Car plants fit bonnets by hand on the final line. Two people carry each oily steel panel from a rack, turn it and line it up with the hinges. The plants want one operator to do this without lifting: grip the bonnet, stand it up or lay it flat, and walk it to the car. We need a rail-hung pneumatic manipulator with a vacuum gripper for car bonnets. We expect to sell 40 a year. Later orders will hang other panel tools on the same arm, and plant fitters must be able to get spares from catalogues.

The station is a dry hall at 5 to 40 °C with filtered air at 6 bar and no electrical supply. The steelwork offers six lugs, 75 mm wide, in two rows 500 mm apart and 1,270 mm apart along each row. Each has two M12 cross holes, 110 mm apart and 2,585 mm above the floor. Ducts run above 2,700 mm. The bonnet is 1,430 mm wide.

The maker has a general fabrication and machine shop, with local suppliers for castings, forgings, mouldings, extrusions, heat treatment and coating.

| Need | Target or limit |
|---|---|
| Arm rating, tool included | 80 kg at 6 bar |
| Bonnet | up to 15 kg |
| Vertical travel | at least 450 mm |
| Lowest height for a flat bonnet | 550 mm or less |
| Lifting speed | at least 0.3 m/s |
| Travel along the line | at least 1,700 mm |
| Turn about the vertical | no limit, as operators turn the same way each cycle |
| Tilt | 90°, upright to flat |
| Push to move it | at most 50 N |
| Vacuum grip (EN 13155) | twice the rated bonnet; held 5 min without air |
| Loss of air or release of the handle | lift, turn and tilt stop |
| Weight on the steelwork, without bonnet | at most 220 kg |
| Factory cost | €12,000 |

# The design

**What the bonnet and the arm ask**

There are two ratings. The gripper carries 15 kg, or 147 N. The arm carries 80 kg including its tool. The tool's pieces add up to about 32 kg, which leaves about 48 kg for later panels. The lift and the tool's steelwork follow the larger rating. The cups and the locked balance pressure follow the bonnet.

**Keeping the load between the wheels**

The lugs fix two rails 500 mm apart. An arm reaching 500 mm across them would hang its load 250 mm outside one rail and try to lift the wheels off the other. I point the arm along the rails instead. The trolleys stand 140 and 640 mm ahead of the post, and the swivel axis moves between 433 and 500 mm, so it stays between them.

For the lift I compare a sliding mast with a parallelogram. A mast through the carriage rises 450 mm above it, but only 370 mm is free between the frame's top at 2,330 mm and the ducts. A telescope below the carriage would fit, but it needs long precision guides. The cost aim favours two sawn tubes on four pivots. Links of 500 mm swinging 30° each way give 500 mm of lift. The price is that the tool also moves 67 mm along the rail, which the rolling carriage absorbs.

**Rails light enough for the steelwork**

The rail section is about 2,800 mm². Two 3 m lengths weigh 45 kg in aluminium and would weigh about 130 kg in steel, which breaks the weight limit. They are extruded in 6063-T6. One die serves 80 rails a year.

Each trolley is a 12 mm aluminium plate in a 20 mm slot, with four acetal wheels on ball bearings. The chamber roof is 1 mm above the wheels, so an offset load can't tip the carriage. Only the near trolleys have guide rollers. The far ones float 4 mm each way, so the rails needn't be exactly parallel. Rubber buffers meet 50 mm steel strikers at each end.

**Balancing 80 kg with one cylinder**

The rated load asks 80 × 9.81 × 0.5 = 392 N m. Links, swivel and brake add about 120 N m by estimate, making about 515 N m. An 80 mm bore at 6 bar gives 3.0 kN × 0.13 m = 392 N m, nothing beyond the load itself. A 100 mm bore gives 4.7 kN and 612 N m with the arm level, or about 580 N m after seal friction. At the bottom the lever shrinks to 109 mm and gives 514 N m, where the load asks 446 N m.

The lower link is 60 × 40 × 3 S355 tube. Where the tail plates end it carries about 400 N m on 8,500 mm³, or 47 MPa; the welds there still need a fatigue check.

A spring-applied 5 kN lock beside the cylinder holds the arm when air fails. Its lever is at least 112 mm, so it holds 560 N m at the ends of the lift. It pulls 74 mm off centre, on needle bearings 35 mm apart: 5 × 74/35 = 10.6 kN, and about 14 kN with the direct load. The bearings carry 22 kN static. They run on case-hardened 25 mm pins, and both hubs of a link are bored in one set-up after welding.

**Turning without winding up the hoses**

A hose loop would limit the turn. The spindle therefore carries four air lines through ring grooves parted by five O-rings. It hangs in two taper roller bearings about 96 mm apart. 80 kg at 200 mm off the axis is 157 N m, or 1.6 kN on each.

A spring presses a lining on a 250 mm disc with 2.2 kN at 87 mm radius, holding about 75 N m. At the grips, 324 mm out, that resists about 230 N. The shoe slides in a guide, so the piston rod doesn't take the drag.

**Standing the bonnet up**

A cylinder in front of the column works a forked lever. The bonnet's weight acts about 250 mm from the tilt pin and asks 37 N m; the frame adds less. At the arm's rating, 48 kg asks about 118 N m. A 40 mm bore gives 754 N × 0.133 m = 100 N m. I take 50 mm, with 1.18 kN and about 145 N m after friction. Flat, a lever of 64 mm leaves about 70 N m: the bonnet asks 20, but 48 kg would ask 64 plus the frame, so the heaviest panels need a larger cylinder. A bar stops the fork when the bonnet is flat, and an adjustable M10 bolt stops it upright.

**Holding oily sheet**

Four 80 mm cups seal on 74 mm lips. At 60 kPa they pull 1.03 kN, and with a friction of 0.3 they hold 310 N upright. Twice the bonnet is 294 N. Cups of 60 mm would hold 204 N at best. Ball joints let each cup lean 15° to meet the skin. Acetal locators with ramps centre the bonnet between faces 1,431 mm apart.

Each diagonal pair has its own ejector and a 2 l tank. Slip begins at 28.5 kPa.

**What 40 a year does to the pieces**

Patterns and moulds would weigh on the cost aim. The frames are sawn S355 tube and laser-cut plate, welded, with pivots reamed or bored afterwards. Pins, hubs and wheels are turned. Swivel housing, brake bracket and saddles are machined from 6061-T6. Handles and cup bars are stainless tube in clamps, so a new panel needs new bar settings and no new weldment. Cylinders, lock, valves, bearings, clamps and cups are bought.

**Air as the only logic**

Two regulators hold the empty and loaded balance pressures, and a booster feeds the lift through a 16 mm hose. Lifting at 45°/s draws 340 Nl/min. A valve on the cylinder's port shuts at 500 Nl/min if the hose bursts.

One conduit follows the lower link with five lines. Four enter the swivel and the fifth feeds the brake. Letting go of the bar by the left grip locks lift and turn, stops the tilt and bars the release. The bonnet can be released only after a support takes its weight.

**Building and servicing it**

Frames are welded, machined and painted first. Trolleys, lift cylinder, lock and links go onto the carriage, then the sealed swivel in its upright. Column, brake, cradle with its bars, tilt cylinder, handle and cabinet follow. On site the trolleys roll into the rail ends before the stops go in. Four M8 screws and the four air tubes at the spindle release the whole tool, and removing a plate frees the arm pins. A hand release and a bleed screw let the load down without air.

**Check against the brief**

- Arm rating: met level by calculation, 580 N m against 515. At the bottom about 487 after seal friction against 446 leaves 9 percent on estimated weights, so the moving parts have to be weighed and the valves' pressure drop worked out before release.
- Bonnet of 15 kg: met for lift, 47 of 80 kg, and for tilt, 37 N m and the frame against 145; open for grip, as below.
- Vertical travel: met, 500 mm.
- Lowest flat height: met, 460 mm at the cups. Release is barred over the last 20 mm, so set-down starts at 480 mm.
- Lifting speed: to be tested; 45°/s on 500 mm is 0.39 m/s level and 0.34 at the ends.
- Travel: met, 1,960 mm.
- Turn: met, endless.
- Tilt: met, 90°.
- Push: to be tested; I estimate 20 to 40 N.
- Twice the bonnet: to be tested on the plant's oil. At a friction of 0.3 the cups hold 310 N against 294 N, only 5 percent spare. Handbooks give as little as 0.1 on oil, or 103 N, which drops the bonnet; the cup maker has to confirm 0.3, or the cradle needs a ledge under the lower edge.
- Five minutes without air: to be tested; the tanks alone give 2 × 31.5/101 ÷ 0.1 Nl/min = 6.2 min. Tanks of 1.5 l would give 4.7 min, and hoses and cups hold too little to rely on for the rest, so a bonnet could slip from the cups if the air stayed off. The tanks get their volume from a width of 103 mm and not from height, as the brake disc lies 40 mm above.
- Stopping on loss of air or release: to be tested.
- Lugs and ducts: met; the highest piece is at 2,605 mm.
- Weight: to be weighed. I budgeted 175 kg, and the pieces add up to about 195 kg.
- Hall at 5 to 40 °C: not shown; the bought parts' temperature ranges have to be compared.
- Cost: not costed; it must be priced against €12,000 before release. Welded tube, catalogue pneumatics and the parallelogram serve it.

I accept three weak spots. At full speed the stop buffers let the arm run on to about 34°. Set-down is slow, at 50 mm/s. The small air reservoir bridges only short drops in supply.

design.py (build123d, millimetres) builds the pieces and their assembly, and ends with product, the parts list, where each made piece names the folder of its shop programs. Part 1 of 5:

FILE: design.py
"""Rail-hung pneumatic manipulator, 80 kg at 6 bar, with a four-cup vacuum gripper for car bonnets of up to 15 kg."""

from functools import cache
from math import acos, cos, degrees, radians, sin, tan

from build123d import *


X, Y, Z = Vector(1, 0, 0), Vector(0, 1, 0), Vector(0, 0, 1)
SIDES = (-1, 1)
UP = (Align.CENTER, Align.CENTER, Align.MIN)
DOWN = (Align.CENTER, Align.CENTER, Align.MAX)

# Threads, by major diameter; the G sizes are ISO 228 pipe threads
G18, G14, G12 = 9.73, 13.16, 20.96
PITCH = {4: 0.7, 5: 0.8, 6: 1, 8: 1.25, 10: 1.5, 12: 1.75, 16: 2, G18: 0.907, G14: 1.337, G12: 1.814}
TAP_DRILL = {4: 3.3, 5: 4.2, 6: 5, 8: 6.8, 10: 8.5, 12: 10.2, 16: 14, G18: 8.8, G14: 11.8}
CLEAR = {4: 4.5, 5: 5.5, 6: 6.6, 8: 9, 10: 11, 12: 13.5, 16: 17.5}
FINE = 1.5
RUNNING, BEARING_SLIP, END_PLAY, PRESS, WELD_GAP, LEAD_IN = 0.05, 0.01, 0.2, 0.04, 0.4, 0.5
WELD_PLAY = 0.6  # of what turns between welded plates
VENT = 3  # in each tube that is welded shut
RIVET_HOLE, RIVET_HEAD = 7, 8  # M5 rivet nuts in the walls of tubes

ARM_ANGLE, ARM_SWING = 25.5, 30
SWIVEL_ANGLE = -19
TILT_SWING = 90

# Rails
RAIL_Z, RAIL_Y, RAIL_START = 2425, 250, -925
RAIL_L = 3000
RAIL_W, RAIL_H, RAIL_WALL, RAIL_FLOOR, RAIL_SLOT = 96, 135, 4, 7, 20
RAIL_LINES, RAIL_LINE = (18, 117), 1.2
RAIL_ROOF = 64  # roof of the wheel chamber, 1 over the wheels
TEE_W, TEE_H, TEE_LIP, TEE_MOUTH = 32, 16, 7, 14
PORT_Y, PORT_Z, PORT_D = 39, 73, 5  # screw ports
HANGER_X = (-695, 575, 1845)
HANGER_L, HANGER_W, HANGER_H, HANGER_T, HANGER_BOLTS, HANGER_EYES = 230, 90, 45, 6, 160, 110
SLOT_NUT = (200, 30, 12)
SAFETY_AT, STOP_AT, STOP_D, STOP_L, BUFFER_D, BUFFER_L, BUFFER_STUD = 30, 80, 50, 87.6, 40, 32, 10  # from the rail's end
END_PLATE_T, SAFETY_SLEEVE = 3, (20, 3)

# Trolleys; heights count from the rail's underside
TROLLEY_X = (140, 640)
TROLLEY_L, TROLLEY_T, TROLLEY_DROP = 200, 12, 50
TROLLEY_HEAD_L, TROLLEY_STEP, TROLLEY_TOP = 256, 9, 58
TOW_X, TOW_Z, TOW_D = 80, -26, 14
STRIKER_D, STRIKER_T, STRIKER_TAP = 50, 5, 13  # inside the rail, on the outer end of each trolley
WHEEL_D, WHEEL_W, WHEEL_Y, WHEEL_X = 56, 20, 14, 85
WHEEL_Z = RAIL_FLOOR + WHEEL_D / 2
WHEEL_BEARING, WHEEL_LIP, WHEEL_GROOVE, WHEEL_RING_T = (12, 32, 10), 5, (33.7, 1.3), 1.2  # 6201 behind a DIN 472 circlip
AXLE_D, AXLE_END, AXLE_GROOVE, AXLE_RING_T = 16, 33, (11.5, 1.1), 1  # DIN 471 groove
GUIDE_X, GUIDE_D, GUIDE_W, GUIDE_BORE = 114, 19, 7.6, 8  # only the near rail guides; the far trolleys float 4 each way in their slot
ANGLE_L, ANGLE_H, ANGLE_FOOT, ANGLE_T = 95, 75, 40, 6
ANGLE_BOLT_Z, ANGLE_EYE_Z, ANGLE_EYE_D, FOOT_BOLT_X, FOOT_BOLT_Y = 55, 45, 18, 28, 26

# Carriage
FRAME_TOP = 2330
BEAM, BEAM_WALL, CROSS_L = 50, 4, 576  # EN 10219 sections
TUBE, TUBE_WALL, SIDE_Y, REAR_L = 40, 3, 125, 400
CAP_T = 4
PAD = (100, 92, 10)
GUSSET_W, GUSSET_H, GUSSET_TOE, GUSSET_T, GUSSET_Y = 23, 44, 4, 6, (-38, 35)
CORNER_GUSSET = 55
POST_X, POST_Y, POST_WALL, POST_BOTTOM, POST_L, POST_CAP_T = 60, 80, 4, 2085, 400, 8
POST_PLATE_BACK, POST_PLATE_W, POST_PLATE_T = 45, 270, 10
BRACE_ANGLE, BRACE_Z, STAY, STAY_Z = 60, 2145, 30, 2178
HEAD_L, HEAD_PIN = 150, (-140, 2468)
BOSS_D, BUSH_BORE, HEAD_BOSS_L = 32, 23, 56.5
CARRIER_X, CARRIER_Z = -270, (2120, 2270)
STRIP_W, STRIP_T, STRIP_Y = 40, 6, 180
TANK_D, TANK_X, TANK_SCREWS = 70, (105, 305), 96

# Parallelogram
PIVOT_Z, PIVOT_GAP, LINK, TAIL = 1875, 150, 500, 130
LINK_H, LINK_W, LINK_WALL, LINK_SETBACK = 60, 40, 3, 14
HUB_D, HUB_L, HUB_SEAT, HUB_GROOVE, HUB_RING_T = 65, 56, 36.98, (39, 1.6), 1.5  # an N7 seat with two DIN 472 grooves
HUB_BEVEL = 2  # takes the outer seam of the tail plate, which is dressed flush
ARM_BEARING, NEEDLE_PLAY = (25, 37, 17), 0.03  # RNA 4904 2RS, whose needles run on the hardened pin; 22 kN static, against 14 kN when the rod lock slips
THRUST_D, THRUST_SINK, THRUST_PRESS = 54, 2, 0.08  # a ring in each face of a hub
ARM_PIN_D, PIN_D, PIN_RAMP = ARM_BEARING[0], 20, (1, 3)  # the ramp opens the bearings' seals
CHEEK_W, CHEEK_T, CHEEK_FOOT, TIE_T, TIE_SCREWS = 74, 12, 60, 8, 44
CHEEK_Y = 30
FORK_W = 2 * (CHEEK_Y + CHEEK_T)
COVER, COVER_SCREWS, COVER_SINK = (55, 220, 4), 40, 11.2
TAIL_END, TAIL_LAP, TAIL_H, TAIL_T, TAIL_HUB = 190, 110, 60, 8, 84
LUG_AT, LUG_RISE, LUG_W, LUG_T, LUG_OVER, LUG_PIN = 195, 68, 50, 6, 20, 12  # rod and collars stay clear of the upper link while a buffer gives
STOP_ROD_D, STOP_ROD_L, STOP_ROD_FROM, BLOCK_L, COLLAR_D, COLLAR_T = 16, 390, 40, 28, 38, 14
STOP_BUFFER = (17, 36, 16)  # one on each end of the block; it takes the 7 J of the rated load at full speed in 4 mm
CLIP_AT, CLIP_Z, CLIP_OUT, CONDUIT_D = (125, 370), 22, 28, 22
INDICATOR_AT, INDICATOR_SCREWS = 80, 28
UPRIGHT_FOOT, UPRIGHT_TOP, UPRIGHT_CAP_T, FLANGE_W, FLANGE_T = 84, 215, 8, 136, 20
PIN_HEAD, PIN_WASHER, PIN_TAP = (10, 5), (28, 4), 16
SPACER_D, STOP_SPACER_D, LEVER_SPACER_D, LEVER_SPIGOT = 28, 22, 24, 20

# Cylinders with ISO 15552 mounting sizes, MP2 clevises and screwed-on rod ends; the lift cylinder has the wide caps of ISO 6431
LIFT = dict(bore=100, stroke=160, rod=25, thread=20, thread_l=40, side=120, screws=89, tie=10, cap=40, body=138, boss=(55, 45), neck=51, ear=(20, 21, 60, 110, 41, 11), port=G12)
TILT = dict(bore=50, stroke=250, rod=20, thread=16, thread_l=32, side=64, screws=46.5, tie=6, cap=30, body=106, boss=(40, 28), neck=37, ear=(12, 12, 32, 60, 27, 11), port=G14)
BARREL_WALL, TILT_BAND, CLIP_GROOVE = 2.5, (22, 10), (8, 1.05)  # the band's place below the rear cap and its width
FUSE, LIMIT, LIMIT_AT = (36, 44, 34), (30, 22, 32), 129  # the limit valve stands beside the piston when the arm is at its lowest
LIFT_EYE, SMALL_EYE = (20, 50, 25, 110, 34), (16, 42, 21, 64, 27)  # bore, eye, width, length, shank
LIFT_NUT_H, SMALL_NUT_H = 10, 8
LOCK_PIVOT, LOCK, LOCK_ROD_L, LOCK_EYE_W = (-112, 2023), (96, 108, 85), 300, 20  # the rod's eye stays clear of the lock while the lower stop's buffer gives
LOCK_BASE, LOCK_ARM_W, LOCK_ARM_T, LOCK_SCREWS, LOCK_TAP, LOCK_TRUNNION = (16, 70), 40, 10, 20, 12, 11  # the fork that the lock swings in
LOCK_DOWEL, LOCK_DOWELS, LOCK_REAM = (8, 20), 50, 12  # m6 in H7; two in each arm carry the lock's 5 kN both ways
BUSH_FLANGE = (30, 1.5)
LOCK_GAP = LOCK[2] + 2 * BUSH_FLANGE[1] + WELD_PLAY
LOCK_Y, LOCK_REACH = CHEEK_Y + LOCK_GAP / 2, -LOCK_PIVOT[0] - CHEEK_W / 2

# Swivel; heights count down from the underside of the upright's flange
HOUSING_D, HOUSING_L, HOUSING_FLANGE, HOUSING_SPIGOT = 90, 141, (140, 14), (76, 3)
HOUSING_BOLT_CIRCLE, HOUSING_BOLT_ANGLES = 116, (30, 150, 210, 330)
TAPER, UPPER_TAPER, LOWER_BEARING, LOWER_TAPER, RELIEF = (35, 62, 18), 18, (40, 68, 19), 133, (4, 4)  # 32007 above and 32008 below, on DIN 5418 shoulders with room for their cages
CUP_PRESS = 0.06  # the cups are pressed; the load turns with the cones, which slide
SEAL, SEAL_AT = (50, 72, 7), 141
WEEP_D = 2  # at the back of the housing; air that passes the lowest O-ring leaves here, and not by the lip seal
UNION_BORE, UNION_PLAY, UNION_RAMP = 38, 0.1, 4  # thread and upper seat pass the O-rings without touching
RING_AT, RING, RING_GROOVE, GLAND_D = (45, 60, 75, 90, 105), (37.5, 3), 4, 43.2  # squeezed 12 percent
AIR_AT, AIR_GROOVE, AIR_HOLE, AIR_WAY, AIR_STEP, AIR_CIRCLE, AIR_ANGLES = (52.5, 67.5, 82.5, 97.5), 6, 5, 7.5, 30, 22, (315, 45, 135, 225)
WAIST_D, WAIST_W, WAIST_RAMP, CROSS_HOLE = 36.4, 5, 2, 4  # each cross hole of the spindle lies in a waist, below the O-rings that pass it
SPINDLE_TOP, SPINDLE_NUT, SPINDLE_RELIEF = 4, (53, 11), (32.6, 3)
COUPLING_D, COUPLING_T, COUPLING_CIRCLE, SPINDLE_FLANGE_AT, SPIGOT = 100, 12, 84, 143, (50, 9)
COUPLING_TURN = 45  # sets the screws opposite the flats of the column, 10 clear of its wall
DISC_D, DISC_T, COUPLING_BORE, COUPLING_RECESS = 250, 5.6, 36, (50.2, 4)
DISC_AT = SPINDLE_FLANGE_AT + COUPLING_T
BRAKE_Y, BRAKE_SIDE, BRAKE_H, BRAKE_SCREWS, BRAKE_THREAD, BRAKE_AIR_GAP = -87, 76, 61, 56.5, 17, 2
BRAKE_PORT, BRAKE_GUIDE_T, BRAKE_COLLAR, BRAKE_SINK = 50, 12, (54, 13), (11, 7)
BRACKET_W, BRACKET_H, BRACKET_FRONT, BRACKET_BACK = 72, 50, -122, -36
WINDOW_W, WINDOW_H, WINDOW_BACK, WINDOW_R = 44, 40, -56, 6.5
BRACKET_SCREWS, BRACKET_SINK, BRACKET_THREAD = ((-27, -57), (27, -57)), 18, 18  # from above, through both flanges, clear of the cheek's a4 weld
SHOE_D, SHOE_T, SHOE_PLAY, SHOE_RECESS, LINING_T = 44, 22, 0.1, 20, 4
SHOE_SCREW, SHOE_THREAD = (12, 10, 18, 9), (10, 16)  # ISO 7379: shoulder and head, and its thread

# Tool; the origin is on the tilt pin, and +y points to the bonnet
COLUMN_TOP, COLUMN_FOOT, FOOT_BOSS_L, HOSE_HOLE_Z, HOSE_HOLE_D = 688, 28, 66.5, 600, 25
HAND_HOLE, HAND_HOLE_Z = 34, 652  # in the back wall, to plug and free the tubes at the spindle
TILT_PIN, TILT_LUG, LUG_ACCESS = (-72, 668), (30, 25, 59), 15  # the lug, and the hole in it for a column screw
LEVER, LEVER_ANGLE, LEVER_END, FORK_HUB, FORK_GAP, FORK_T, FORK_BAR_D = 140, 28, 15, 26, 70, 8, 16
FLAT, FLAT_Y, FORK_SPINE, SADDLE_X = (190, 56, 10), 80, 40, 67
STOP_PAD, STOP_BOSS, UPRIGHT_STOP_Z = (30, 30, 6), (26, 26, 10), 165
FORK_BAR_AT = (BEAM / 2 + STOP_PAD[2] + FORK_BAR_D / 2) / sin(radians(LEVER_ANGLE))
SADDLE, SADDLE_SCREWS, SADDLE_SLIT, SADDLE_R = (56, 20, 24), 42, 2, 1.5
BAR_D, GRIP_D, BAR_WALL = 25, 30, 2
BAR_Y = FLAT_Y + FLAT[2] + SADDLE[1]
BAR_Z, BAR_L, CUP_X, CUP_D, CUP_H, STEM_L, STEM_FROM, CROSS_OFFSET = (-80, 177), 670, 265, 80, 22, 66, 78, 35
STEM_THREAD = 13
BALL_L, BALL_AT, BALL_D = 34, 9, 16  # each cup leans 15 degrees any way to meet the crown of the skin
CUP_Z = (BAR_Z[0] - CROSS_OFFSET, BAR_Z[1] + CROSS_OFFSET)
CUP_FACE = STEM_FROM + STEM_L + BALL_L + CUP_H
STRUT_X, LOCATING_Z, LOCATOR_X, LOCATOR_BACK, LOCATOR_RISE = 315, 345, 728, 22, 9
LOCATOR_L, LOCATOR_CATCH, LOCATOR_RAMP = 270, 20, 30  # the ramp lies beyond the bonnet's edge
BAR_COLLAR_X, BAR_COLLAR_W, MAST_TIE_Z = -115, 24, 335
TEE_GAP = {25: 24, 30: 27}  # from a tee's cross bore to the end of the tube in its stem
FRAME_X, FRAME_Y, FRAME_Z, GRIP_OVER, MAST_L = 255, -200, (43, 453), 20, 460
FRAME_MID = sum(FRAME_Z) / 2
ARM_Z, ARM_PLATE, ARM_SADDLES, ARM_CROSS_L = 215, (56, 94, 10), 66, 90
ARM_FRONT = FRAME_Y - CROSS_OFFSET + SADDLE[1] + ARM_PLATE[2]
SIDE_GRIP_X, SIDE_GRIP_REACH, SIDE_GRIP_R = 122, 112, 50
DEADMAN_SADDLE_X, DEADMAN_PIVOT_X, DEADMAN_D, DEADMAN_R, DEADMAN_LEG, DEADMAN_H, HAND_LEVER_L = -72, -108, 16, 32, 95, 35, 104
DEADMAN_REST, DEADMAN_STROKE = 18, 8  # the bar rests 23 ahead of the left grip, and the closing hand draws it to within 3
DEADMAN_REACH = FRAME_X + DEADMAN_PIVOT_X
BOX, BOX_X, BOX_Z, BOX_LID, BOX_CORNERS, BOX_SCREWS, BUTTON_PITCH = (80, 180, 55), 165, 252, 18, (64, 164), 120, 35
BOX_PLATE, BOX_BACK = (130, 150, 5), -160
POLE, POLE_TOP, POLE_REACH, POLE_L, POLE_SCREWS = 20, 643, 104, 150, (40, 110)
FILTER_Y, FILTER_Z, FILTER_SCREWS = -11, 518, 116
VACUUM_TANK, VACUUM_X, VACUUM_Y, VACUUM_Z, VACUUM_PORT, VACUUM_TURN = (103, 265), (-52, 53), 147, 395, 30, (-42, -64)  # one for each pair of cups, behind the column and clear of the valve block's silencers
SHELF_T, SHELF_NECK, SHELF_RIM = 5, 32, 20

# Cabinet; in its own frame x points to the operator, y up and z to the door
CABINET_W, CABINET_H, CABINET_D, DOOR_D, DOOR_GAP, SHEET, BEND_R, RETURN = 400, 290, 100, 18, 1.5, 1.5, 1, 14
CABINET_Z, CABINET_SCREWS = 2193, 240
PANEL, PANEL_Z, PANEL_SCREWS = (344, 220, 4), 8, (320, 196)
CONDUIT_HOLE, LOCK_LINE_HOLE, DRAIN_HOLE = (168, 44), (-40, 56), (-165, 70)  # in the floor: x, z
SILENCER_HOLES = ((160, 40), (160, 72))  # in the roof: x, z
SUPPLY_HOLE, LIMIT_HOLE, LIFT_HOLE, LIFT_HOLE_D = (76, 126), (-60, 126), (60, -15), 24  # in the back: x, y
HINGE_Y, HINGE_SCREWS, HINGE_HOLE, HINGE_Z = 90, 24, 3.3, (84, 112)
LATCH_X, LATCH_D, DOOR_PAD = 165, 22, (10, 120)
CAM_T, CAM_W, CAM_REACH, CAM_SQUARE, CAM_TAB, CAM_RAMP = 3, 18, 29, 8.2, (8, 22, 9.5), 22  # the tab: from, to and length; it draws the door in by 4
PORT_H = 52
# Valves on the panel: place, body, and the place and tube of each port
VALVES = {
    "Filter regulator": ((-118, 20), (44, 50, 42), dict(inlet=(-26, 0, 8), outlet=(26, 0, 8))),
    "Empty regulator": ((-25, 50), (44, 44, 42), dict(inlet=(-26, 0, 6), outlet=(26, 0, 6))),
    "Loaded regulator": ((49, 50), (44, 44, 42), dict(inlet=(-26, 0, 6), outlet=(26, 0, 6))),
    "Selector valve": ((-22, -22), (72, 24, 30), dict(pilot=(-27, 0, 6), empty=(-9, 0, 6), loaded=(9, 0, 6), outlet=(27, 0, 6))),
    "Sensing valve": ((-45, -75), (56, 24, 30), dict(inlet=(-18, 0, 6), outlet=(0, 0, 6), pilot=(18, 0, 6))),
    "Blocking valve": (LIFT_HOLE, (36, 44, 36), dict(inlet=(-9, 15, 8), tap=(-9, 0, 6), brake=(9, 0, 6), lock=(-9, -15, 8), pilot=(9, -15, 6))),
    "Lowering valve": ((128, 55), (54, 54, 36), dict(
        select=(-17, 17, 6), probe=(0, 17, 4), bleed=(17, 17, 8), permit=(-17, 0, 6), bottom=(0, 0, 4), rest=(17, 0, 6), load=(-17, -17, 6), outlet=(0, -17, 8), inlet=(17, -17, 8))),
    "Booster": ((131, -10), (50, 50, 44), dict(inlet=(0, -16, 8), outlet=(-16, 0, 8), pilot=(0, 0, 6), exhaust=(0, 16, 8))),
    "Manifold": ((72, -80), (116, 22, 24), dict(inlet=(-50, 0, 8), sensing=(-30, 0, 6), empty=(-10, 0, 6), loaded=(10, 0, 6), booster=(30, 0, 8), tool=(50, 0, 6))),
}


# ---------------------------------------------------------------- shared features

def place(origin, z=Z, x=None):
    """A frame at origin whose z, and x if given, point the ways named."""
    return Plane(origin, z_dir=z, x_dir=x).location


def box_section(w, h, wall):
    """EN 10219 hollow section, about the X axis."""
    with BuildSketch(Plane.YZ) as section:
        RectangleRounded(w, h, 2 * wall)
        RectangleRounded(w - 2 * wall, h - 2 * wall, wall, mode=Mode.SUBTRACT)
    return section.sketch


def outline(corners, plane=Plane.XY):
    """A closed outline; a corner's third number rounds it."""
    with BuildSketch(plane) as shape:
        with BuildLine():
            Polyline(*[corner[:2] for corner in corners], close=True)
        make_face()
        for x, y, radius in (corner for corner in corners if len(corner) == 3):
            fillet(shape.vertices().sort_by_distance((x, y, 0))[0], radius)
    return shape.sketch


def half_section(corners):
    """Radii and heights of a round piece, ready to revolve."""
    return outline(corners, Plane.XZ)


def stud(d, length, at=(0, 0, 0), along=Z, mode=Mode.ADD):
    with Locations(place(at, along)):
        Cylinder(d / 2, length, align=UP, mode=mode)


def bore(d, depth, at=(0, 0, 0), along=Z):
    stud(d, depth, at, along, Mode.SUBTRACT)


def drilled(d, depth, at, along):
    """A blind hole that ends in the drill's point."""
    bore(d, depth, at, along)
    with Locations(place(Vector(at) + along * depth, along)):
        Cone(d / 2, 0, d / 2 / tan(radians(59)), align=UP, mode=Mode.SUBTRACT)


def tapped(size, depth, at, along):
    """A blind thread, drilled three pitches deeper."""
    drilled(TAP_DRILL[size], depth + 3 * PITCH[size], at, along)
    bore(size, depth, at, along)


def countersunk(d, sink, depth, at, along):
    bore(d, depth, at, along)
    with Locations(place(at, along)):
        Cone(sink / 2, d / 2, (sink - d) / 2, align=UP, mode=Mode.SUBTRACT)


def block(size, at=(0, 0, 0), radius=0, mode=Mode.ADD):
    """A block that stands on at, with its upright edges rounded."""
    w, h, tall = size
    extrude(outline([(x * w / 2, y * h / 2, radius)[:3 if radius else 2] for x, y in ((-1, -1), (1, -1), (1, 1), (-1, 1))], Plane(Vector(at))), tall, dir=Z, mode=mode)


def hexagon(flats, height, z=0, mode=Mode.ADD):
    with BuildSketch(Plane.XY.offset(z)) as shape:
        RegularPolygon(flats / 2, 6, major_radius=False)
    extrude(shape.sketch, height, mode=mode)


def box_tube(w, h, wall, length, vent=True):
    with BuildPart() as tube:
        extrude(box_section(w, h, wall), length)
        if vent:
            bore(VENT, wall, (length / 2, 0, h / 2), -Z)
    return tube.part


def brace(side, wall, rise):
    """A strut at BRACE_ANGLE, mitred to an upright face at its foot and a level one at its head."""
    length, slope = rise / sin(radians(BRACE_ANGLE)), radians(BRACE_ANGLE)
    with BuildPart() as strut:
        extrude(box_section(side, side, wall), 2 * length, both=True)
        split(bisect_by=Plane((0, 0, 0), z_dir=(cos(slope), -sin(slope), 0)))
        split(bisect_by=Plane((length, 0, 0), z_dir=(-sin(slope), -cos(slope), 0)))
        bore(VENT, wall, (length / 2, 0, -side / 2))
    return strut.part


def round_tube(d, length):
    with BuildPart() as tube:
        with BuildSketch():
            Circle(d / 2)
            Circle(d / 2 - BAR_WALL, mode=Mode.SUBTRACT)
        extrude(amount=length)
    return tube.part


def sleeve(inside, outside, length, edge=LEAD_IN):
    """A turned ring with all its edges broken."""
    with BuildPart() as ring:
        with BuildSketch():
            Circle(outside / 2)
            Circle(inside / 2, mode=Mode.SUBTRACT)
        extrude(amount=length)
        if edge:
            chamfer(ring.edges().filter_by(GeomType.CIRCLE), edge)
    return ring.part


def round_bar(d, length, edge=1):
    with BuildPart() as bar:
        Cylinder(d / 2, length, align=UP)
        chamfer(bar.edges().filter_by(GeomType.CIRCLE), edge)
    return bar.part


def headed_pin(d, grip):
    """A pin whose head bears on z = 0; a washer is screwed to its other end."""
    shank, head, length = (d - RUNNING) / 2, (d + PIN_HEAD[0]) / 2, grip + WELD_PLAY
    with BuildPart() as pin:
        revolve(half_section([(0, -PIN_HEAD[1]), (head - 1, -PIN_HEAD[1]), (head, 1 - PIN_HEAD[1]), (head, 0), (shank, 0), (shank, length - 1), (shank - 1, length), (0, length)]))
        tapped(8, PIN_TAP, (0, 0, length), -Z)
    return pin.part


def pin_hole(d, thick, at=(0, 0)):
    """A reamed hole through a plate, with a lead-in on top."""
    countersunk(d, d + 2 * LEAD_IN, thick, (*at, thick), -Z)


def cap_plate(w, h, t, radius, vent=0):
    with BuildPart() as cap:
        with BuildSketch():
            RectangleRounded(w, h, radius)
            if vent:
                Circle(vent / 2, mode=Mode.SUBTRACT)
        extrude(amount=t)
    return cap.part


# ---------------------------------------------------------------- rails

@cache
def make_rail():
    inside, tee_floor = RAIL_W - 2 * RAIL_WALL, RAIL_H - TEE_LIP - TEE_H
    low = (Align.CENTER, Align.MIN)
    with BuildPart() as rail:
        with BuildSketch(Plane.YZ):
            RectangleRounded(RAIL_W, RAIL_H, 3, align=low)
            with Locations((0, RAIL_FLOOR)):
                RectangleRounded(inside, RAIL_ROOF - RAIL_FLOOR, 3, align=low, mode=Mode.SUBTRACT)
            Rectangle(RAIL_SLOT, RAIL_FLOOR, align=low, mode=Mode.SUBTRACT)
            with Locations((0, RAIL_ROOF + RAIL_WALL)):
                RectangleRounded(inside, RAIL_H - RAIL_ROOF - 2 * RAIL_WALL, 3, align=low, mode=Mode.SUBTRACT)
            with Locations((0, tee_floor - RAIL_WALL)):
                RectangleRounded(TEE_W + 2 * RAIL_WALL, RAIL_H - tee_floor + RAIL_WALL, 3, align=low)
            with Locations((0, tee_floor)):
                RectangleRounded(TEE_W, TEE_H, 0.5, align=low, mode=Mode.SUBTRACT)
                Rectangle(TEE_MOUTH, TEE_H + TEE_LIP, align=low, mode=Mode.SUBTRACT)
            with Locations(*[(side * PORT_Y, PORT_Z) for side in SIDES]):
                RectangleRounded(12, 12, 3)
                Circle(PORT_D / 2, mode=Mode.SUBTRACT)
            with Locations(*[(side * RAIL_W / 2, z) for side in SIDES for z in RAIL_LINES]):
                RegularPolygon(RAIL_LINE, 4, mode=Mode.SUBTRACT)
        extrude(amount=RAIL_L)
        for x in (SAFETY_AT, STOP_AT, RAIL_L - STOP_AT, RAIL_L - SAFETY_AT):
            bore(CLEAR[12], RAIL_W, (x, -RAIL_W / 2, WHEEL_Z), Y)
    return rail.part


@cache
def make_hanger():
    with BuildPart() as hanger:
        with BuildSketch(Plane.YZ):
            Rectangle(HANGER_W, HANGER_H, align=(Align.CENTER, Align.MIN))
            with Locations((0, HANGER_T)):
                Rectangle(HANGER_W - 2 * HANGER_T, HANGER_H, align=(Align.CENTER, Align.MIN), mode=Mode.SUBTRACT)
        extrude(amount=HANGER_L / 2, both=True)
        bore(CLEAR[12], HANGER_T)
        for side in SIDES:
            bore(CLEAR[12], HANGER_T, (side * HANGER_BOLTS / 2, 0, 0))
            bore(CLEAR[12], HANGER_W, (side * HANGER_EYES / 2, -HANGER_W / 2, (HANGER_H + HANGER_T) / 2), Y)
    return hanger.part


@cache
def make_slot_nut():
    with BuildPart() as nut:
        block(SLOT_NUT, radius=4)
        with GridLocations(HANGER_BOLTS, 0, 2, 1):
            Hole(12 / 2)
        Hole(10 / 2)  # for the set screw that bites into the floor of the slot
    return nut.part


@cache
def make_end_stop():
    """Lies across the wheel chamber, whose walls its bolt draws against it."""
    with BuildPart() as stop:
        with BuildSketch(Plane.XZ):
            Rectangle(STOP_D, STOP_D)
        extrude(amount=STOP_L / 2, both=True)
        bore(CLEAR[12], STOP_L, (0, -STOP_L / 2, 0), Y)
        tapped(8, BUFFER_STUD + 2, (STOP_D / 2, 0, 0), -X)
    return stop.part


@cache
def make_safety_sleeve():
    """Keeps the rail's walls apart on the bolt behind the end stop"""
    d, wall = SAFETY_SLEEVE
    return sleeve(d - 2 * wall, d, STOP_L, 0)


@cache
def make_end_plate():
    with BuildPart() as plate:
        block((RAIL_W, RAIL_H, END_PLATE_T), (0, RAIL_H / 2, 0), 3)
        with Locations(*[(side * PORT_Y, PORT_Z) for side in SIDES]):
            Hole(7 / 2)
    return plate.part


# ---------------------------------------------------------------- trolleys

@cache
def make_trolley_plate():
    half = [(TROLLEY_L / 2, -TROLLEY_DROP, 6), (TROLLEY_L / 2, TROLLEY_STEP, 3), (TROLLEY_HEAD_L / 2, TROLLEY_STEP), (TROLLEY_HEAD_L / 2, TROLLEY_TOP, 6)]
    with BuildPart() as plate:
        extrude(outline(half + [(-x, *rest) for x, *rest in half[::-1]]), TROLLEY_T, dir=Z)
        bore(CLEAR[16], TROLLEY_T, (0, FRAME_TOP + PAD[2] + ANGLE_BOLT_Z - RAIL_Z, 0))
        for side in SIDES:
            bore(TOW_D, TROLLEY_T, (side * TOW_X, TOW_Z, 0))
            bore(AXLE_D, TROLLEY_T, (side * WHEEL_X, WHEEL_Z, 0))
            tapped(6, 13, (side * GUIDE_X, TROLLEY_STEP, TROLLEY_T / 2), Y)
            tapped(5, STRIKER_TAP, (side * TROLLEY_HEAD_L / 2, WHEEL_Z, TROLLEY_T / 2), -side * X)
    return plate.part


@cache
def make_striker():
    """Meets the whole face of the rubber buffer, wherever the trolley floats in its slot"""
    with BuildPart() as striker:
        stud(STRIKER_D, STRIKER_T)
        countersunk(CLEAR[5], COVER_SINK, STRIKER_T, (0, 0, STRIKER_T), -Z)
    return striker.part


@cache
def make_axle():
    shoulder, body, journal = WHEEL_Y + WHEEL_LIP, (AXLE_D + PRESS) / 2, WHEEL_BEARING[0] / 2
    groove, (root, width) = shoulder + WHEEL_BEARING[2], AXLE_GROOVE
    half = [(body, shoulder - 1), (body - 0.5, shoulder), (journal, shoulder), (journal, groove), (root / 2, groove), (root / 2, groove + width), (journal, groove + width), (journal, AXLE_END - LEAD_IN), (journal - LEAD_IN, AXLE_END), (0, AXLE_END)]
    with BuildPart() as axle:
        revolve(half_section([(r, -z) for r, z in half[::-1]] + half))
    return axle.part


@cache
def make_wheel():
    rim, seat, lip = WHEEL_D / 2, (WHEEL_BEARING[1] - 0.08) / 2, 14
    groove, (root, width) = WHEEL_LIP + WHEEL_BEARING[2], WHEEL_GROOVE
    with BuildPart() as wheel:
        revolve(half_section([
            (lip, 0), (rim - 1.5, 0), (rim, 1.5), (rim, WHEEL_W - 1.5), (rim - 1.5, WHEEL_W), (seat + 1, WHEEL_W), (seat, WHEEL_W - 1),
            (seat, groove + width), (root / 2, groove + width), (root / 2, groove), (seat, groove), (seat, WHEEL_LIP), (lip, WHEEL_LIP)]))
    return wheel.part


@cache
def make_guide_roller():
    return sleeve(GUIDE_BORE, GUIDE_D, GUIDE_W)


@cache
def make_trolley_angle():
    with BuildPart() as angle:
        extrude(outline([(0, 0), (ANGLE_FOOT, 0), (ANGLE_FOOT, ANGLE_T), (ANGLE_T, ANGLE_T), (ANGLE_T, ANGLE_H), (0, ANGLE_H)], Plane.YZ), ANGLE_L / 2, both=True)
        bore(CLEAR[16], ANGLE_T, (0, 0, ANGLE_BOLT_Z), Y)
        for side in SIDES:
            bore(ANGLE_EYE_D, ANGLE_T, (side * FOOT_BOLT_X, 0, ANGLE_EYE_Z), Y)
            bore(CLEAR[10], ANGLE_T, (side * FOOT_BOLT_X, FOOT_BOLT_Y - TROLLEY_T / 2, 0))
    return angle.part


# ---------------------------------------------------------------- carriage, MAG welded

SIDE_L = TROLLEY_X[1] - TROLLEY_X[0] - BEAM
FRAME_BACK = TROLLEY_X[0] - BEAM / 2
TIE_L = SIDE_Y - TUBE / 2 - POST_Y / 2
DROP_L = CARRIER_Z[1] - CARRIER_Z[0] - TUBE
BRACE_RISE, STAY_RISE = FRAME_TOP - BEAM - BRACE_Z, FRAME_TOP - TUBE - STAY_Z


@cache
def make_front_cross_beam():
    return box_tube(BEAM, BEAM, BEAM_WALL, CROSS_L)


@cache
def make_rear_cross_beam():
    with BuildPart() as beam:
        extrude(box_section(BEAM, BEAM, BEAM_WALL), CROSS_L)
        for side in SIDES:
            countersunk(RIVET_HOLE, RIVET_HEAD, BEAM_WALL, ((CROSS_L + side * TANK_SCREWS) / 2, 0, BEAM / 2), -Z)
    return beam.part


@cache
def make_beam_cap():
    return cap_plate(BEAM - BEAM_WALL, BEAM - BEAM_WALL, CAP_T, 6)


@cache
def make_tube_cap():
    return cap_plate(TUBE - TUBE_WALL, TUBE - TUBE_WALL, CAP_T, 4.5)


@cache
def make_saddle_pad():
    with BuildPart() as pad:
        block(PAD, radius=5)
        with GridLocations(2 * FOOT_BOLT_X, 2 * FOOT_BOLT_Y, 2, 2):
            Hole(10 / 2)
    return pad.part


@cache
def make_gusset():
    with BuildPart() as gusset:
        extrude(outline([(0, 0), (0, -GUSSET_H), (GUSSET_TOE, -GUSSET_H), (GUSSET_W, -GUSSET_TOE), (GUSSET_W, 0)]), GUSSET_T, dir=Z)
    return gusset.part


@cache
def make_corner_gusset():
    with BuildPart() as gusset:
        extrude(outline([(0, 0), (0, -CORNER_GUSSET), (GUSSET_TOE, -CORNER_GUSSET), (CORNER_GUSSET, -GUSSET_TOE), (CORNER_GUSSET, 0)]), GUSSET_T, dir=Z)
    return gusset.part


@cache
def make_side_beam():
    return box_tube(TUBE, TUBE, TUBE_WALL, SIDE_L)


@cache
def make_rear_tube():
    return box_tube(TUBE, TUBE, TUBE_WALL, REAR_L)


@cache
def make_post_plate():
    with BuildPart() as plate:
        extrude(outline([(-POST_PLATE_BACK, -POST_PLATE_W / 2, 10), (FRAME_BACK, -POST_PLATE_W / 2), (FRAME_BACK, POST_PLATE_W / 2), (-POST_PLATE_BACK, POST_PLATE_W / 2, 10)]), POST_PLATE_T, dir=Z)
        block((POST_X + WELD_GAP, POST_Y + WELD_GAP, POST_PLATE_T), (-WELD_GAP / 2, 0, 0), 2 * POST_WALL, Mode.SUBTRACT)
    return plate.part


@cache
def make_post_tie():
    return box_tube(TUBE, TUBE, TUBE_WALL, TIE_L)


@cache
def make_post():
    return box_tube(POST_Y, POST_X, POST_WALL, POST_L, vent=False)


@cache
def make_post_cap():
    return cap_plate(POST_X, FORK_W, POST_CAP_T, 2, vent=10)


@cache
def make_brace():
    return brace(BEAM, BEAM_WALL, BRACE_RISE)


@cache
def make_head():
    with BuildPart() as head:
        add(box_tube(BEAM, BEAM, BEAM_WALL, HEAD_L))
        bore(BOSS_D + WELD_GAP, BEAM, (-HEAD_PIN[0] - POST_X / 2, -BEAM / 2, 0), Y)
    return head.part


@cache
def make_head_boss():
    return sleeve(BUSH_BORE, BOSS_D, HEAD_BOSS_L)


def pivot_holes():
    """Both pins of a cheek, and the screws of the plate that keeps them in."""
    for z in (0, PIVOT_GAP):
        pin_hole(ARM_PIN_D, CHEEK_T, (0, z))
    with Locations(*[(0, (PIVOT_GAP + side * COVER_SCREWS) / 2) for side in SIDES]):
        Hole(5 / 2)


@cache
def make_post_cheek():
    top = POST_BOTTOM - PIVOT_Z
    half = [(CHEEK_W / 2, -CHEEK_FOOT), (CHEEK_W / 2, top - 18, 10), (POST_X / 2, top)]
    with BuildPart() as cheek:
        extrude(outline(half + [(-x, *rest) for x, *rest in half[::-1]]), CHEEK_T, dir=Z)
        pivot_holes()
        pin_hole(STOP_ROD_D, CHEEK_T, (0, PIVOT_GAP / 2))
        for side in SIDES:
            tapped(6, 14, (side * TIE_SCREWS / 2, -CHEEK_FOOT, CHEEK_T / 2), Y)
    return cheek.part


@cache
def make_cheek_tie():
    with BuildPart() as tie:
        block((CHEEK_W - 6, FORK_W + 4, TIE_T), radius=5)
        with GridLocations(TIE_SCREWS, FORK_W - CHEEK_T, 2, 2):
            Hole(CLEAR[6] / 2)
    return tie.part


@cache
def make_cabinet_drop():
    return box_tube(TUBE, TUBE, TUBE_WALL, DROP_L)


@cache
def make_cabinet_stay():
    return brace(STAY, TUBE_WALL, STAY_RISE)


@cache
def make_cabinet_strip():
    with BuildPart() as strip:
        block((STRIP_W, CABINET_H, STRIP_T), radius=4)
        with GridLocations(0, CABINET_SCREWS, 1, 2):
            Hole(6 / 2)
    return strip.part


@cache
def make_lock_base():
    with BuildPart() as base:
        with BuildSketch(Plane.XZ):
            Rectangle(*LOCK_BASE)
        extrude(amount=LOCK_GAP / 2, both=True)
        for side in SIDES:
            for end in SIDES:
                tapped(8, LOCK_TAP, (0, side * LOCK_GAP / 2, end * LOCK_SCREWS / 2), -side * Y)
                drilled(LOCK_DOWEL[0], LOCK_REAM, (0, side * LOCK_GAP / 2, end * LOCK_DOWELS / 2), -side * Y)
    return base.part


@cache
def make_lock_arm():
    (thick, high), r = LOCK_BASE, LOCK_ARM_W / 2
    foot = LOCK_REACH - thick
    half = [(-r, r, r - 2), (foot - high / 2 + r, r, 10), (foot, high / 2, 5), (LOCK_REACH, high / 2, 3)]
    with BuildPart() as arm:
        extrude(outline(half + [(x, -y, radius) for x, y, radius in half[::-1]]), LOCK_ARM_T, dir=Z)
        bore(BUSH_BORE, LOCK_ARM_T)
        for side in SIDES:
            bore(CLEAR[8], LOCK_ARM_T, (LOCK_REACH - thick / 2, side * LOCK_SCREWS / 2, 0))
            pin_hole(LOCK_DOWEL[0], LOCK_ARM_T, (LOCK_REACH - thick / 2, side * LOCK_DOWELS / 2))
    return arm.part


# ---------------------------------------------------------------- parallelogram

def link_tube(clips=()):
    with BuildPart() as tube:
        with Locations((LINK_SETBACK, 0, 0)):
            add(box_tube(LINK_W, LINK_H, LINK_WALL, LINK - 2 * LINK_SETBACK, vent=not clips))
        for x in (0, LINK):
            bore(HUB_D + WELD_GAP, LINK_W, (x, -LINK_W / 2, 0), Y)
        for x in clips:
            countersunk(RIVET_HOLE, RIVET_HEAD, LINK_WALL, (x, -LINK_W / 2, 0), Y)
    return tube.part


@cache
def make_upper_link():
    return link_tube()


@cache
def make_lower_link():
    return link_tube(CLIP_AT)


HUB_STOP = HUB_L / 2 - THRUST_SINK - ARM_BEARING[2]


@cache
def make_link_hub():
    """One bore, cut after welding, takes two needle bearings, each between a circlip and a thrust ring."""
    seat, rim, recess, (root, width) = HUB_SEAT / 2, HUB_D / 2, THRUST_D / 2, HUB_GROOVE
    end, floor = HUB_L / 2, HUB_L / 2 - THRUST_SINK
    half = [
        (seat, HUB_STOP - width), (root / 2, HUB_STOP - width), (root / 2, HUB_STOP), (seat, HUB_STOP), (seat, floor - 1), (seat + 1, floor),
        (recess, floor), (recess, end - LEAD_IN), (recess + LEAD_IN, end), (rim - HUB_BEVEL, end), (rim, end - HUB_BEVEL)]
    with BuildPart() as hub:
        revolve(half_section(half + [(r, -z) for r, z in half[::-1]]))
    return hub.part


THRUST_BORE, THRUST_T = ARM_PIN_D + 1, CHEEK_Y - WELD_PLAY / 2 - HUB_L / 2 + THRUST_SINK


@cache
def make_thrust_ring():
    """Stays in its hub; its chamfer leads the link into the fork"""
    inside, outside = THRUST_BORE / 2, (THRUST_D + THRUST_PRESS) / 2
    with BuildPart() as ring:
        revolve(half_section([(inside, 0), (outside - LEAD_IN, 0), (outside, LEAD_IN), (outside, THRUST_T - 1), (outside - 1, THRUST_T), (inside + 1, THRUST_T), (inside, THRUST_T - 1)]))
    return ring.part


@cache
def make_tail_plate():
    lap = LINK_H / 2 - 2 * LINK_WALL - 2
    with BuildPart() as plate:
        with BuildSketch() as shape:
            add(outline([(-TAIL_END, -TAIL_H / 2, 18), (0, -TAIL_H / 2), (TAIL_LAP, -lap, 8), (TAIL_LAP, lap, 8), (0, TAIL_H / 2), (-TAIL_END, TAIL_H / 2, 18)]))
            Circle(TAIL_HUB / 2)
            fillet(shape.vertices().sort_by_distance((0, 0, 0))[:4], 25)
            Circle((HUB_D + WELD_GAP) / 2, mode=Mode.SUBTRACT)
        extrude(amount=TAIL_T)
        pin_hole(PIN_D, TAIL_T, (-TAIL, 0))
        for side in SIDES:
            bore(5, TAIL_T, (INDICATOR_AT + side * INDICATOR_SCREWS / 2, -6, 0))
    return plate.part


@cache
def make_stop_lug():
    top = LUG_RISE + LUG_OVER
    with BuildPart() as lug:
        extrude(outline([(-LUG_W / 2, 0, 3), (LUG_W / 2, 0, 3), (LUG_W / 2, top, 4), (-LUG_W / 2, top, 4)]), LUG_T, dir=Z)
        bore(LUG_PIN + 0.1, LUG_T, (0, LUG_RISE, 0))
    return lug.part


@cache
def make_stop_block():
    d = LINK_W - 1
    with BuildPart() as slider:
        add(sleeve(STOP_ROD_D + 0.5, d, BLOCK_L, 1))
        bore(LUG_PIN - 0.03, d, (0, -d / 2, BLOCK_L / 2), Y)
    return slider.part


@cache
def make_stop_collar():
    return sleeve(STOP_ROD_D, COLLAR_D, COLLAR_T, 1)


@cache
def make_stop_pin():
    return round_bar(STOP_ROD_D - RUNNING, FORK_W - WELD_PLAY)


STOP_SPACER_L = CHEEK_Y - SMALL_EYE[2] / 2 - WELD_PLAY / 2


@cache
def make_stop_spacer():
    return sleeve(STOP_ROD_D + 0.2, STOP_SPACER_D, STOP_SPACER_L)


@cache
def make_arm_pin():
    r, length, (rise, run) = (ARM_PIN_D - BEARING_SLIP) / 2, FORK_W - WELD_PLAY, PIN_RAMP
    with BuildPart() as pin:
        revolve(half_section([(0, 0), (r - 1, 0), (r, 1), (r, length - run), (r - rise, length), (0, length)]))
    return pin.part


@cache
def make_pivot_plate():
    with BuildPart() as plate:
        block(COVER, radius=3)
        with Locations((0, 0, COVER[2])):
            with GridLocations(0, COVER_SCREWS, 1, 2):
                CounterSinkHole(CLEAR[5] / 2, COVER_SINK / 2, counter_sink_angle=90)
    return plate.part


TAIL_FACE = LINK_W / 2 + TAIL_T
TAIL_GRIP = TAIL_FACE + LOCK_Y + LOCK_EYE_W / 2
TAIL_SPACER_L = (LINK_W - LIFT_EYE[2] - WELD_PLAY) / 2
LOCK_SPACER_L = LOCK_Y - LOCK_EYE_W / 2 - TAIL_FACE - WELD_PLAY


@cache
def make_tail_pin():
    return headed_pin(PIN_D, TAIL_GRIP)


@cache
def make_head_pin():
    return headed_pin(PIN_D, LIFT["ear"][3])


@cache
def make_tail_spacer():
    return sleeve(PIN_D + 0.2, SPACER_D, TAIL_SPACER_L)


@cache
def make_lock_spacer():
    return sleeve(PIN_D + 0.2, SPACER_D, LOCK_SPACER_L)


@cache
def make_pin_washer():
    return sleeve(CLEAR[8], *PIN_WASHER, edge=0)


@cache
def make_upright_cheek():
    with BuildPart() as cheek:
        block((CHEEK_W, UPRIGHT_FOOT + UPRIGHT_TOP, CHEEK_T), (0, (UPRIGHT_TOP - UPRIGHT_FOOT) / 2, 0))
        pivot_holes()
    return cheek.part


@cache
def make_upright_cap():
    return cap_plate(CHEEK_W, FORK_W, UPRIGHT_CAP_T, 2)


def polar(d, angle, z=0):
    return Vector(d / 2 * cos(radians(angle)), d / 2 * sin(radians(angle)), z)


@cache
def make_upright_flange():
    with BuildPart() as flange:
        block((FLANGE_W, FLANGE_W, FLANGE_T), radius=6)
        bore(HOUSING_SPIGOT[0], HOUSING_SPIGOT[1] + 1)
        for angle in HOUSING_BOLT_ANGLES:
            bore(10, FLANGE_T, polar(HOUSING_BOLT_CIRCLE, angle))
        for at in BRACKET_SCREWS:
            countersunk(CLEAR[8], BRACKET_SINK, FLANGE_T, (*at, FLANGE_T), -Z)
    return flange.part


# ---------------------------------------------------------------- swivel and brake

BRACKET_AT = HOUSING_FLANGE[1] + BRACKET_H


@cache
def make_swivel_housing():
    """Two cups, back to back, across a four-way air distributor; each G1/8 port ends in a groove between two O-rings."""
    top, bottom, seal, air, body = (TAPER[1] - CUP_PRESS) / 2, (LOWER_BEARING[1] - CUP_PRESS) / 2, SEAL[1] / 2, UNION_BORE / 2, HOUSING_D / 2
    upper, lower, shoulder = UPPER_TAPER + TAPER[2], LOWER_TAPER - LOWER_BEARING[2], SEAL_AT - SEAL[2]
    (flange, thick), (spigot, high), (ledge, relief) = HOUSING_FLANGE, HOUSING_SPIGOT, RELIEF
    spigot -= RUNNING
    with BuildPart() as housing:
        revolve(half_section([
            (top + 1, high), (spigot / 2 - LEAD_IN, high), (spigot / 2, high - LEAD_IN), (spigot / 2, 0), (flange / 2 - 1, 0), (flange / 2, -1),
            (flange / 2, 1 - thick), (flange / 2 - 1, -thick), (body, -thick), (body, 1 - HOUSING_L), (body - 1, -HOUSING_L),
            (seal + LEAD_IN, -HOUSING_L), (seal, 1 - HOUSING_L), (seal, -shoulder), (bottom + LEAD_IN, -shoulder), (bottom, 1 - shoulder),
            (bottom, -lower), (bottom - ledge, -lower), (bottom - ledge, relief - lower), (air + LEAD_IN, relief - lower), (air, relief + 1 - lower),
            (air, -upper - relief), (top - ledge, -upper - relief), (top - ledge, -upper), (top, -upper), (top, high - 1)]))
        for places, width in ((RING_AT, RING_GROOVE), (AIR_AT, AIR_GROOVE)):
            for z in places:
                bore(GLAND_D, width, (0, 0, -z - width / 2))
        for angle in HOUSING_BOLT_ANGLES:
            bore(CLEAR[10], thick, polar(HOUSING_BOLT_CIRCLE, angle), -Z)
        for z in AIR_AT:
            bore(AIR_HOLE, body, (-body, 0, -z), X)
            tapped(G18, 10, (-body, 0, -z), X)
        for at in BRACKET_SCREWS:
            bore(CLEAR[8], thick, at, -Z)
        bore(WEEP_D, body, (0, body, relief / 2 - lower), -Y)
    return housing.part


SPINDLE_END = DISC_AT + SPIGOT[1]
UPPER_SEAT, LAND_D, LOWER_SEAT = TAPER[0] - BEARING_SLIP, UNION_BORE - UNION_PLAY, LOWER_BEARING[0] - BEARING_SLIP
LAND_FROM, LAND_TO = UPPER_TAPER + TAPER[2] + 1 + UNION_RAMP, LOWER_TAPER - LOWER_BEARING[2] - RELIEF[1]

@cache
def make_spindle():
    """The O-rings run on its ground land; each waist feeds one stepped drilling, which ends in a G1/8 port inside the column."""
    screw, land, waist, seal = TAPER[0] / 2, LAND_D / 2, WAIST_D / 2, SEAL[0] / 2
    relief, flange, spigot = UPPER_TAPER + 1, COUPLING_D / 2, (SPIGOT[0] - RUNNING) / 2
    neck, below = SPINDLE_RELIEF[0] / 2, relief + SPINDLE_RELIEF[1]
    waists = [(r, -z - side * (WAIST_W / 2 + ramp)) for z in AIR_AT for r, side, ramp in ((land, -1, WAIST_RAMP), (waist, -1, 0), (waist, 1, 0), (land, 1, WAIST_RAMP))]
    with BuildPart() as spindle:
        revolve(half_section([
            (0, -SPINDLE_TOP), (screw - FINE, -SPINDLE_TOP), (screw, -SPINDLE_TOP - FINE), (screw, -relief), (neck, -relief), (neck, -below),
            (UPPER_SEAT / 2, -below), (UPPER_SEAT / 2, UNION_RAMP - LAND_FROM), (land, -LAND_FROM), *waists, (land, -LAND_TO),
            (LOWER_SEAT / 2, -LAND_TO - RELIEF[1]), (LOWER_SEAT / 2, -LOWER_TAPER), (seal - 1, -LOWER_TAPER), (seal, -LOWER_TAPER - 2), (seal, -SPINDLE_FLANGE_AT),
            (flange - 1, -SPINDLE_FLANGE_AT), (flange, -SPINDLE_FLANGE_AT - 1), (flange, LEAD_IN - DISC_AT), (flange - LEAD_IN, -DISC_AT),
            (spigot, -DISC_AT), (spigot, LEAD_IN - SPINDLE_END), (spigot - LEAD_IN, -SPINDLE_END), (0, -SPINDLE_END)]))
        for z, angle in zip(AIR_AT, AIR_ANGLES):
            mouth = polar(AIR_CIRCLE, angle, -SPINDLE_END)
            drilled(AIR_WAY, SPINDLE_END - z + 3, mouth, Z)
            drilled(TAP_DRILL[G18], AIR_STEP, mouth, Z)
            bore(G18, 9, mouth)
            bore(CROSS_HOLE, land - AIR_CIRCLE / 2, polar(LAND_D, angle, -z), -polar(2, angle))
        with Locations((0, 0, -DISC_AT)):
            with PolarLocations(COUPLING_CIRCLE / 2, 4, 45):
                Hole(8 / 2)
    return spindle.part


@cache
def make_brake_disc():
    with BuildPart() as disc:
        with BuildSketch():
            Circle(DISC_D / 2)
            Circle(SPIGOT[0] / 2 + 0.2, mode=Mode.SUBTRACT)
            with PolarLocations(COUPLING_CIRCLE / 2, 4, 45):
                Circle(CLEAR[8] / 2, mode=Mode.SUBTRACT)
        extrude(amount=DISC_T)
    return disc.part


@cache
def make_brake_bracket():
    """Sits in the corner under the housing's flange, round the spring pot of the brake."""
    with BuildPart() as bracket:
        with BuildSketch():
            add(outline([(-BRACKET_W / 2, BRACKET_FRONT, 3), (BRACKET_W / 2, BRACKET_FRONT, 3), (BRACKET_W / 2, BRACKET_BACK, 3), (-BRACKET_W / 2, BRACKET_BACK, 3)]))
            Circle(HOUSING_D / 2, mode=Mode.SUBTRACT)
        extrude(amount=BRACKET_H)
        extrude(outline([(-WINDOW_W / 2, BRACKET_FRONT), (WINDOW_W / 2, BRACKET_FRONT), (WINDOW_W / 2, WINDOW_BACK, WINDOW_R), (-WINDOW_W / 2, WINDOW_BACK, WINDOW_R)]), WINDOW_H, dir=Z, mode=Mode.SUBTRACT)
        for x, y in grid(BRAKE_SCREWS, BRAKE_SCREWS):
            tapped(6, BRAKE_THREAD, (x, BRAKE_Y + y, 0), Z)
        for at in BRACKET_SCREWS:
            tapped(8, BRACKET_THREAD, (*at, BRACKET_H), -Z)
    return bracket.part


@cache
def make_brake_guide():
    """Under the cylinder, collar down; it leads the shoe's 860 N of drag past the piston rod into the bracket."""
    (collar, long), (sink, deep) = BRAKE_COLLAR, BRAKE_SINK
    with BuildPart() as guide:
        block((BRAKE_SIDE, BRAKE_SIDE, BRAKE_GUIDE_T), radius=4)
        stud(collar, long, (0, 0, BRAKE_GUIDE_T))
        pin_hole(SHOE_D, BRAKE_GUIDE_T + long)
        for x, y in grid(BRAKE_SCREWS, BRAKE_SCREWS):
            bore(CLEAR[6], BRAKE_GUIDE_T, (x, y, 0))
            bore(sink, deep, (x, y, BRAKE_GUIDE_T), -Z)
    return guide.part


SHOE_HOLE, SHOE_WEB = SHOE_SCREW[0] + 1, SHOE_SCREW[1] - END_PLAY


@cache
def make_brake_shoe():
    """Floats on a shoulder screw in the piston rod, which only pushes and lifts it"""
    rim, hole, recess = (SHOE_D - SHOE_PLAY) / 2, SHOE_HOLE / 2, SHOE_RECESS / 2
    with BuildPart() as shoe:
        revolve(half_section([(recess, 0), (rim - LEAD_IN, 0), (rim, LEAD_IN), (rim, SHOE_T - 1), (rim - 1, SHOE_T), (hole, SHOE_T), (hole, SHOE_T - SHOE_WEB), (recess, SHOE_T - SHOE_WEB)]))
    return shoe.part


LINING_D = SHOE_D - 1


@cache
def make_brake_lining():
    return sleeve(SHOE_RECESS, LINING_D, LINING_T)


# ---------------------------------------------------------------- tool column, MAG welded

@cache
def make_column_flange():
    recess, floor = COUPLING_RECESS[0] / 2, COUPLING_T - COUPLING_RECESS[1]
    with BuildPart() as flange:
        add(sleeve(COUPLING_BORE, COUPLING_D, COUPLING_T))
        revolve(half_section([(0, floor), (recess, floor), (recess, COUPLING_T - LEAD_IN), (recess + LEAD_IN, COUPLING_T), (0, COUPLING_T)]), mode=Mode.SUBTRACT)
        with PolarLocations(COUPLING_CIRCLE / 2, 4, 45):
            Hole(CLEAR[8] / 2)
    return flange.part


@cache
def make_column():
    """Lies along X from the tilt pin upward; its +z wall faces the bonnet and its +y wall the button box."""
    with BuildPart() as column:
        with Locations((-COLUMN_FOOT, 0, 0)):
            add(box_tube(BEAM, BEAM, BEAM_WALL, COLUMN_FOOT + COLUMN_TOP, vent=False))
        bore(BOSS_D + WELD_GAP, BEAM, (0, -BEAM / 2, 0), Y)
        bore(HOSE_HOLE_D, BEAM, (HOSE_HOLE_Z, -BEAM / 2, 0), Y)
        bore(CLEAR[10], BEAM_WALL, (UPRIGHT_STOP_Z, 0, BEAM / 2), -Z)
        bore(HAND_HOLE, BEAM_WALL, (HAND_HOLE_Z, 0, BEAM / 2), -Z)
        for side in SIDES:
            countersunk(RIVET_HOLE, RIVET_HEAD, BEAM_WALL, (FILTER_Z + side * FILTER_SCREWS / 2, BEAM / 2, FILTER_Y), -Y)
    return column.part


@cache
def make_stop_pad():
    """The fork's bar meets it when the bonnet lies flat."""
    return cap_plate(*STOP_PAD, 3)


@cache
def make_stop_boss():
    """Takes the screw that sets the bonnet upright."""
    with BuildPart() as boss:
        block(STOP_BOSS, radius=3)
        Hole(10 / 2)
    return boss.part


@cache
def make_foot_boss():
    return sleeve(BUSH_BORE, BOSS_D, FOOT_BOSS_L)


@cache
def make_cylinder_lug():
    w, h, length = TILT_LUG
    with BuildPart() as lug:
        with BuildSketch(Plane.YZ):
            Rectangle(w, h)
        extrude(amount=length)
        bore(TILT["ear"][0] + 2, w, (-TILT_PIN[0] - BEAM / 2, -w / 2, 0), Y)
        bore(LUG_ACCESS, h, ((COUPLING_CIRCLE - BEAM) / 2, 0, -h / 2))
    return lug.part


ARM_SIDE_L = BEAM / 2 - ARM_FRONT - TUBE


@cache
def make_handle_arm():
    return box_tube(TUBE, TUBE, TUBE_WALL, ARM_SIDE_L)


@cache
def make_handle_yoke():
    return box_tube(TUBE, TUBE, TUBE_WALL, ARM_CROSS_L)


@cache
def make_handle_plate():
    with BuildPart() as plate:
        block(ARM_PLATE, radius=3)
        with GridLocations(SADDLE_SCREWS, ARM_SADDLES, 2, 2):
            Hole(6 / 2)
    return plate.part


@cache
def make_box_plate():
    """From the handle arm to the back of the button box, whose middle is the origin"""
    root, arm = BEAM / 2 + TUBE - BOX_X, ARM_Z - BOX_Z
    side, high = BOX[0] / 2 - 10, BOX_PLATE[1] / 2
    with BuildPart() as plate:
        extrude(outline([(root, arm - 14), (-side, arm - 14, 5), (-side, -high, 8), (side, -high, 8), (side, high, 8), (-side, high, 8), (-side, arm + 14, 5), (root, arm + 14)]), BOX_PLATE[2], dir=Z)
        with GridLocations(0, BOX_SCREWS, 1, 2):
            Hole(5 / 2)
    return plate.part
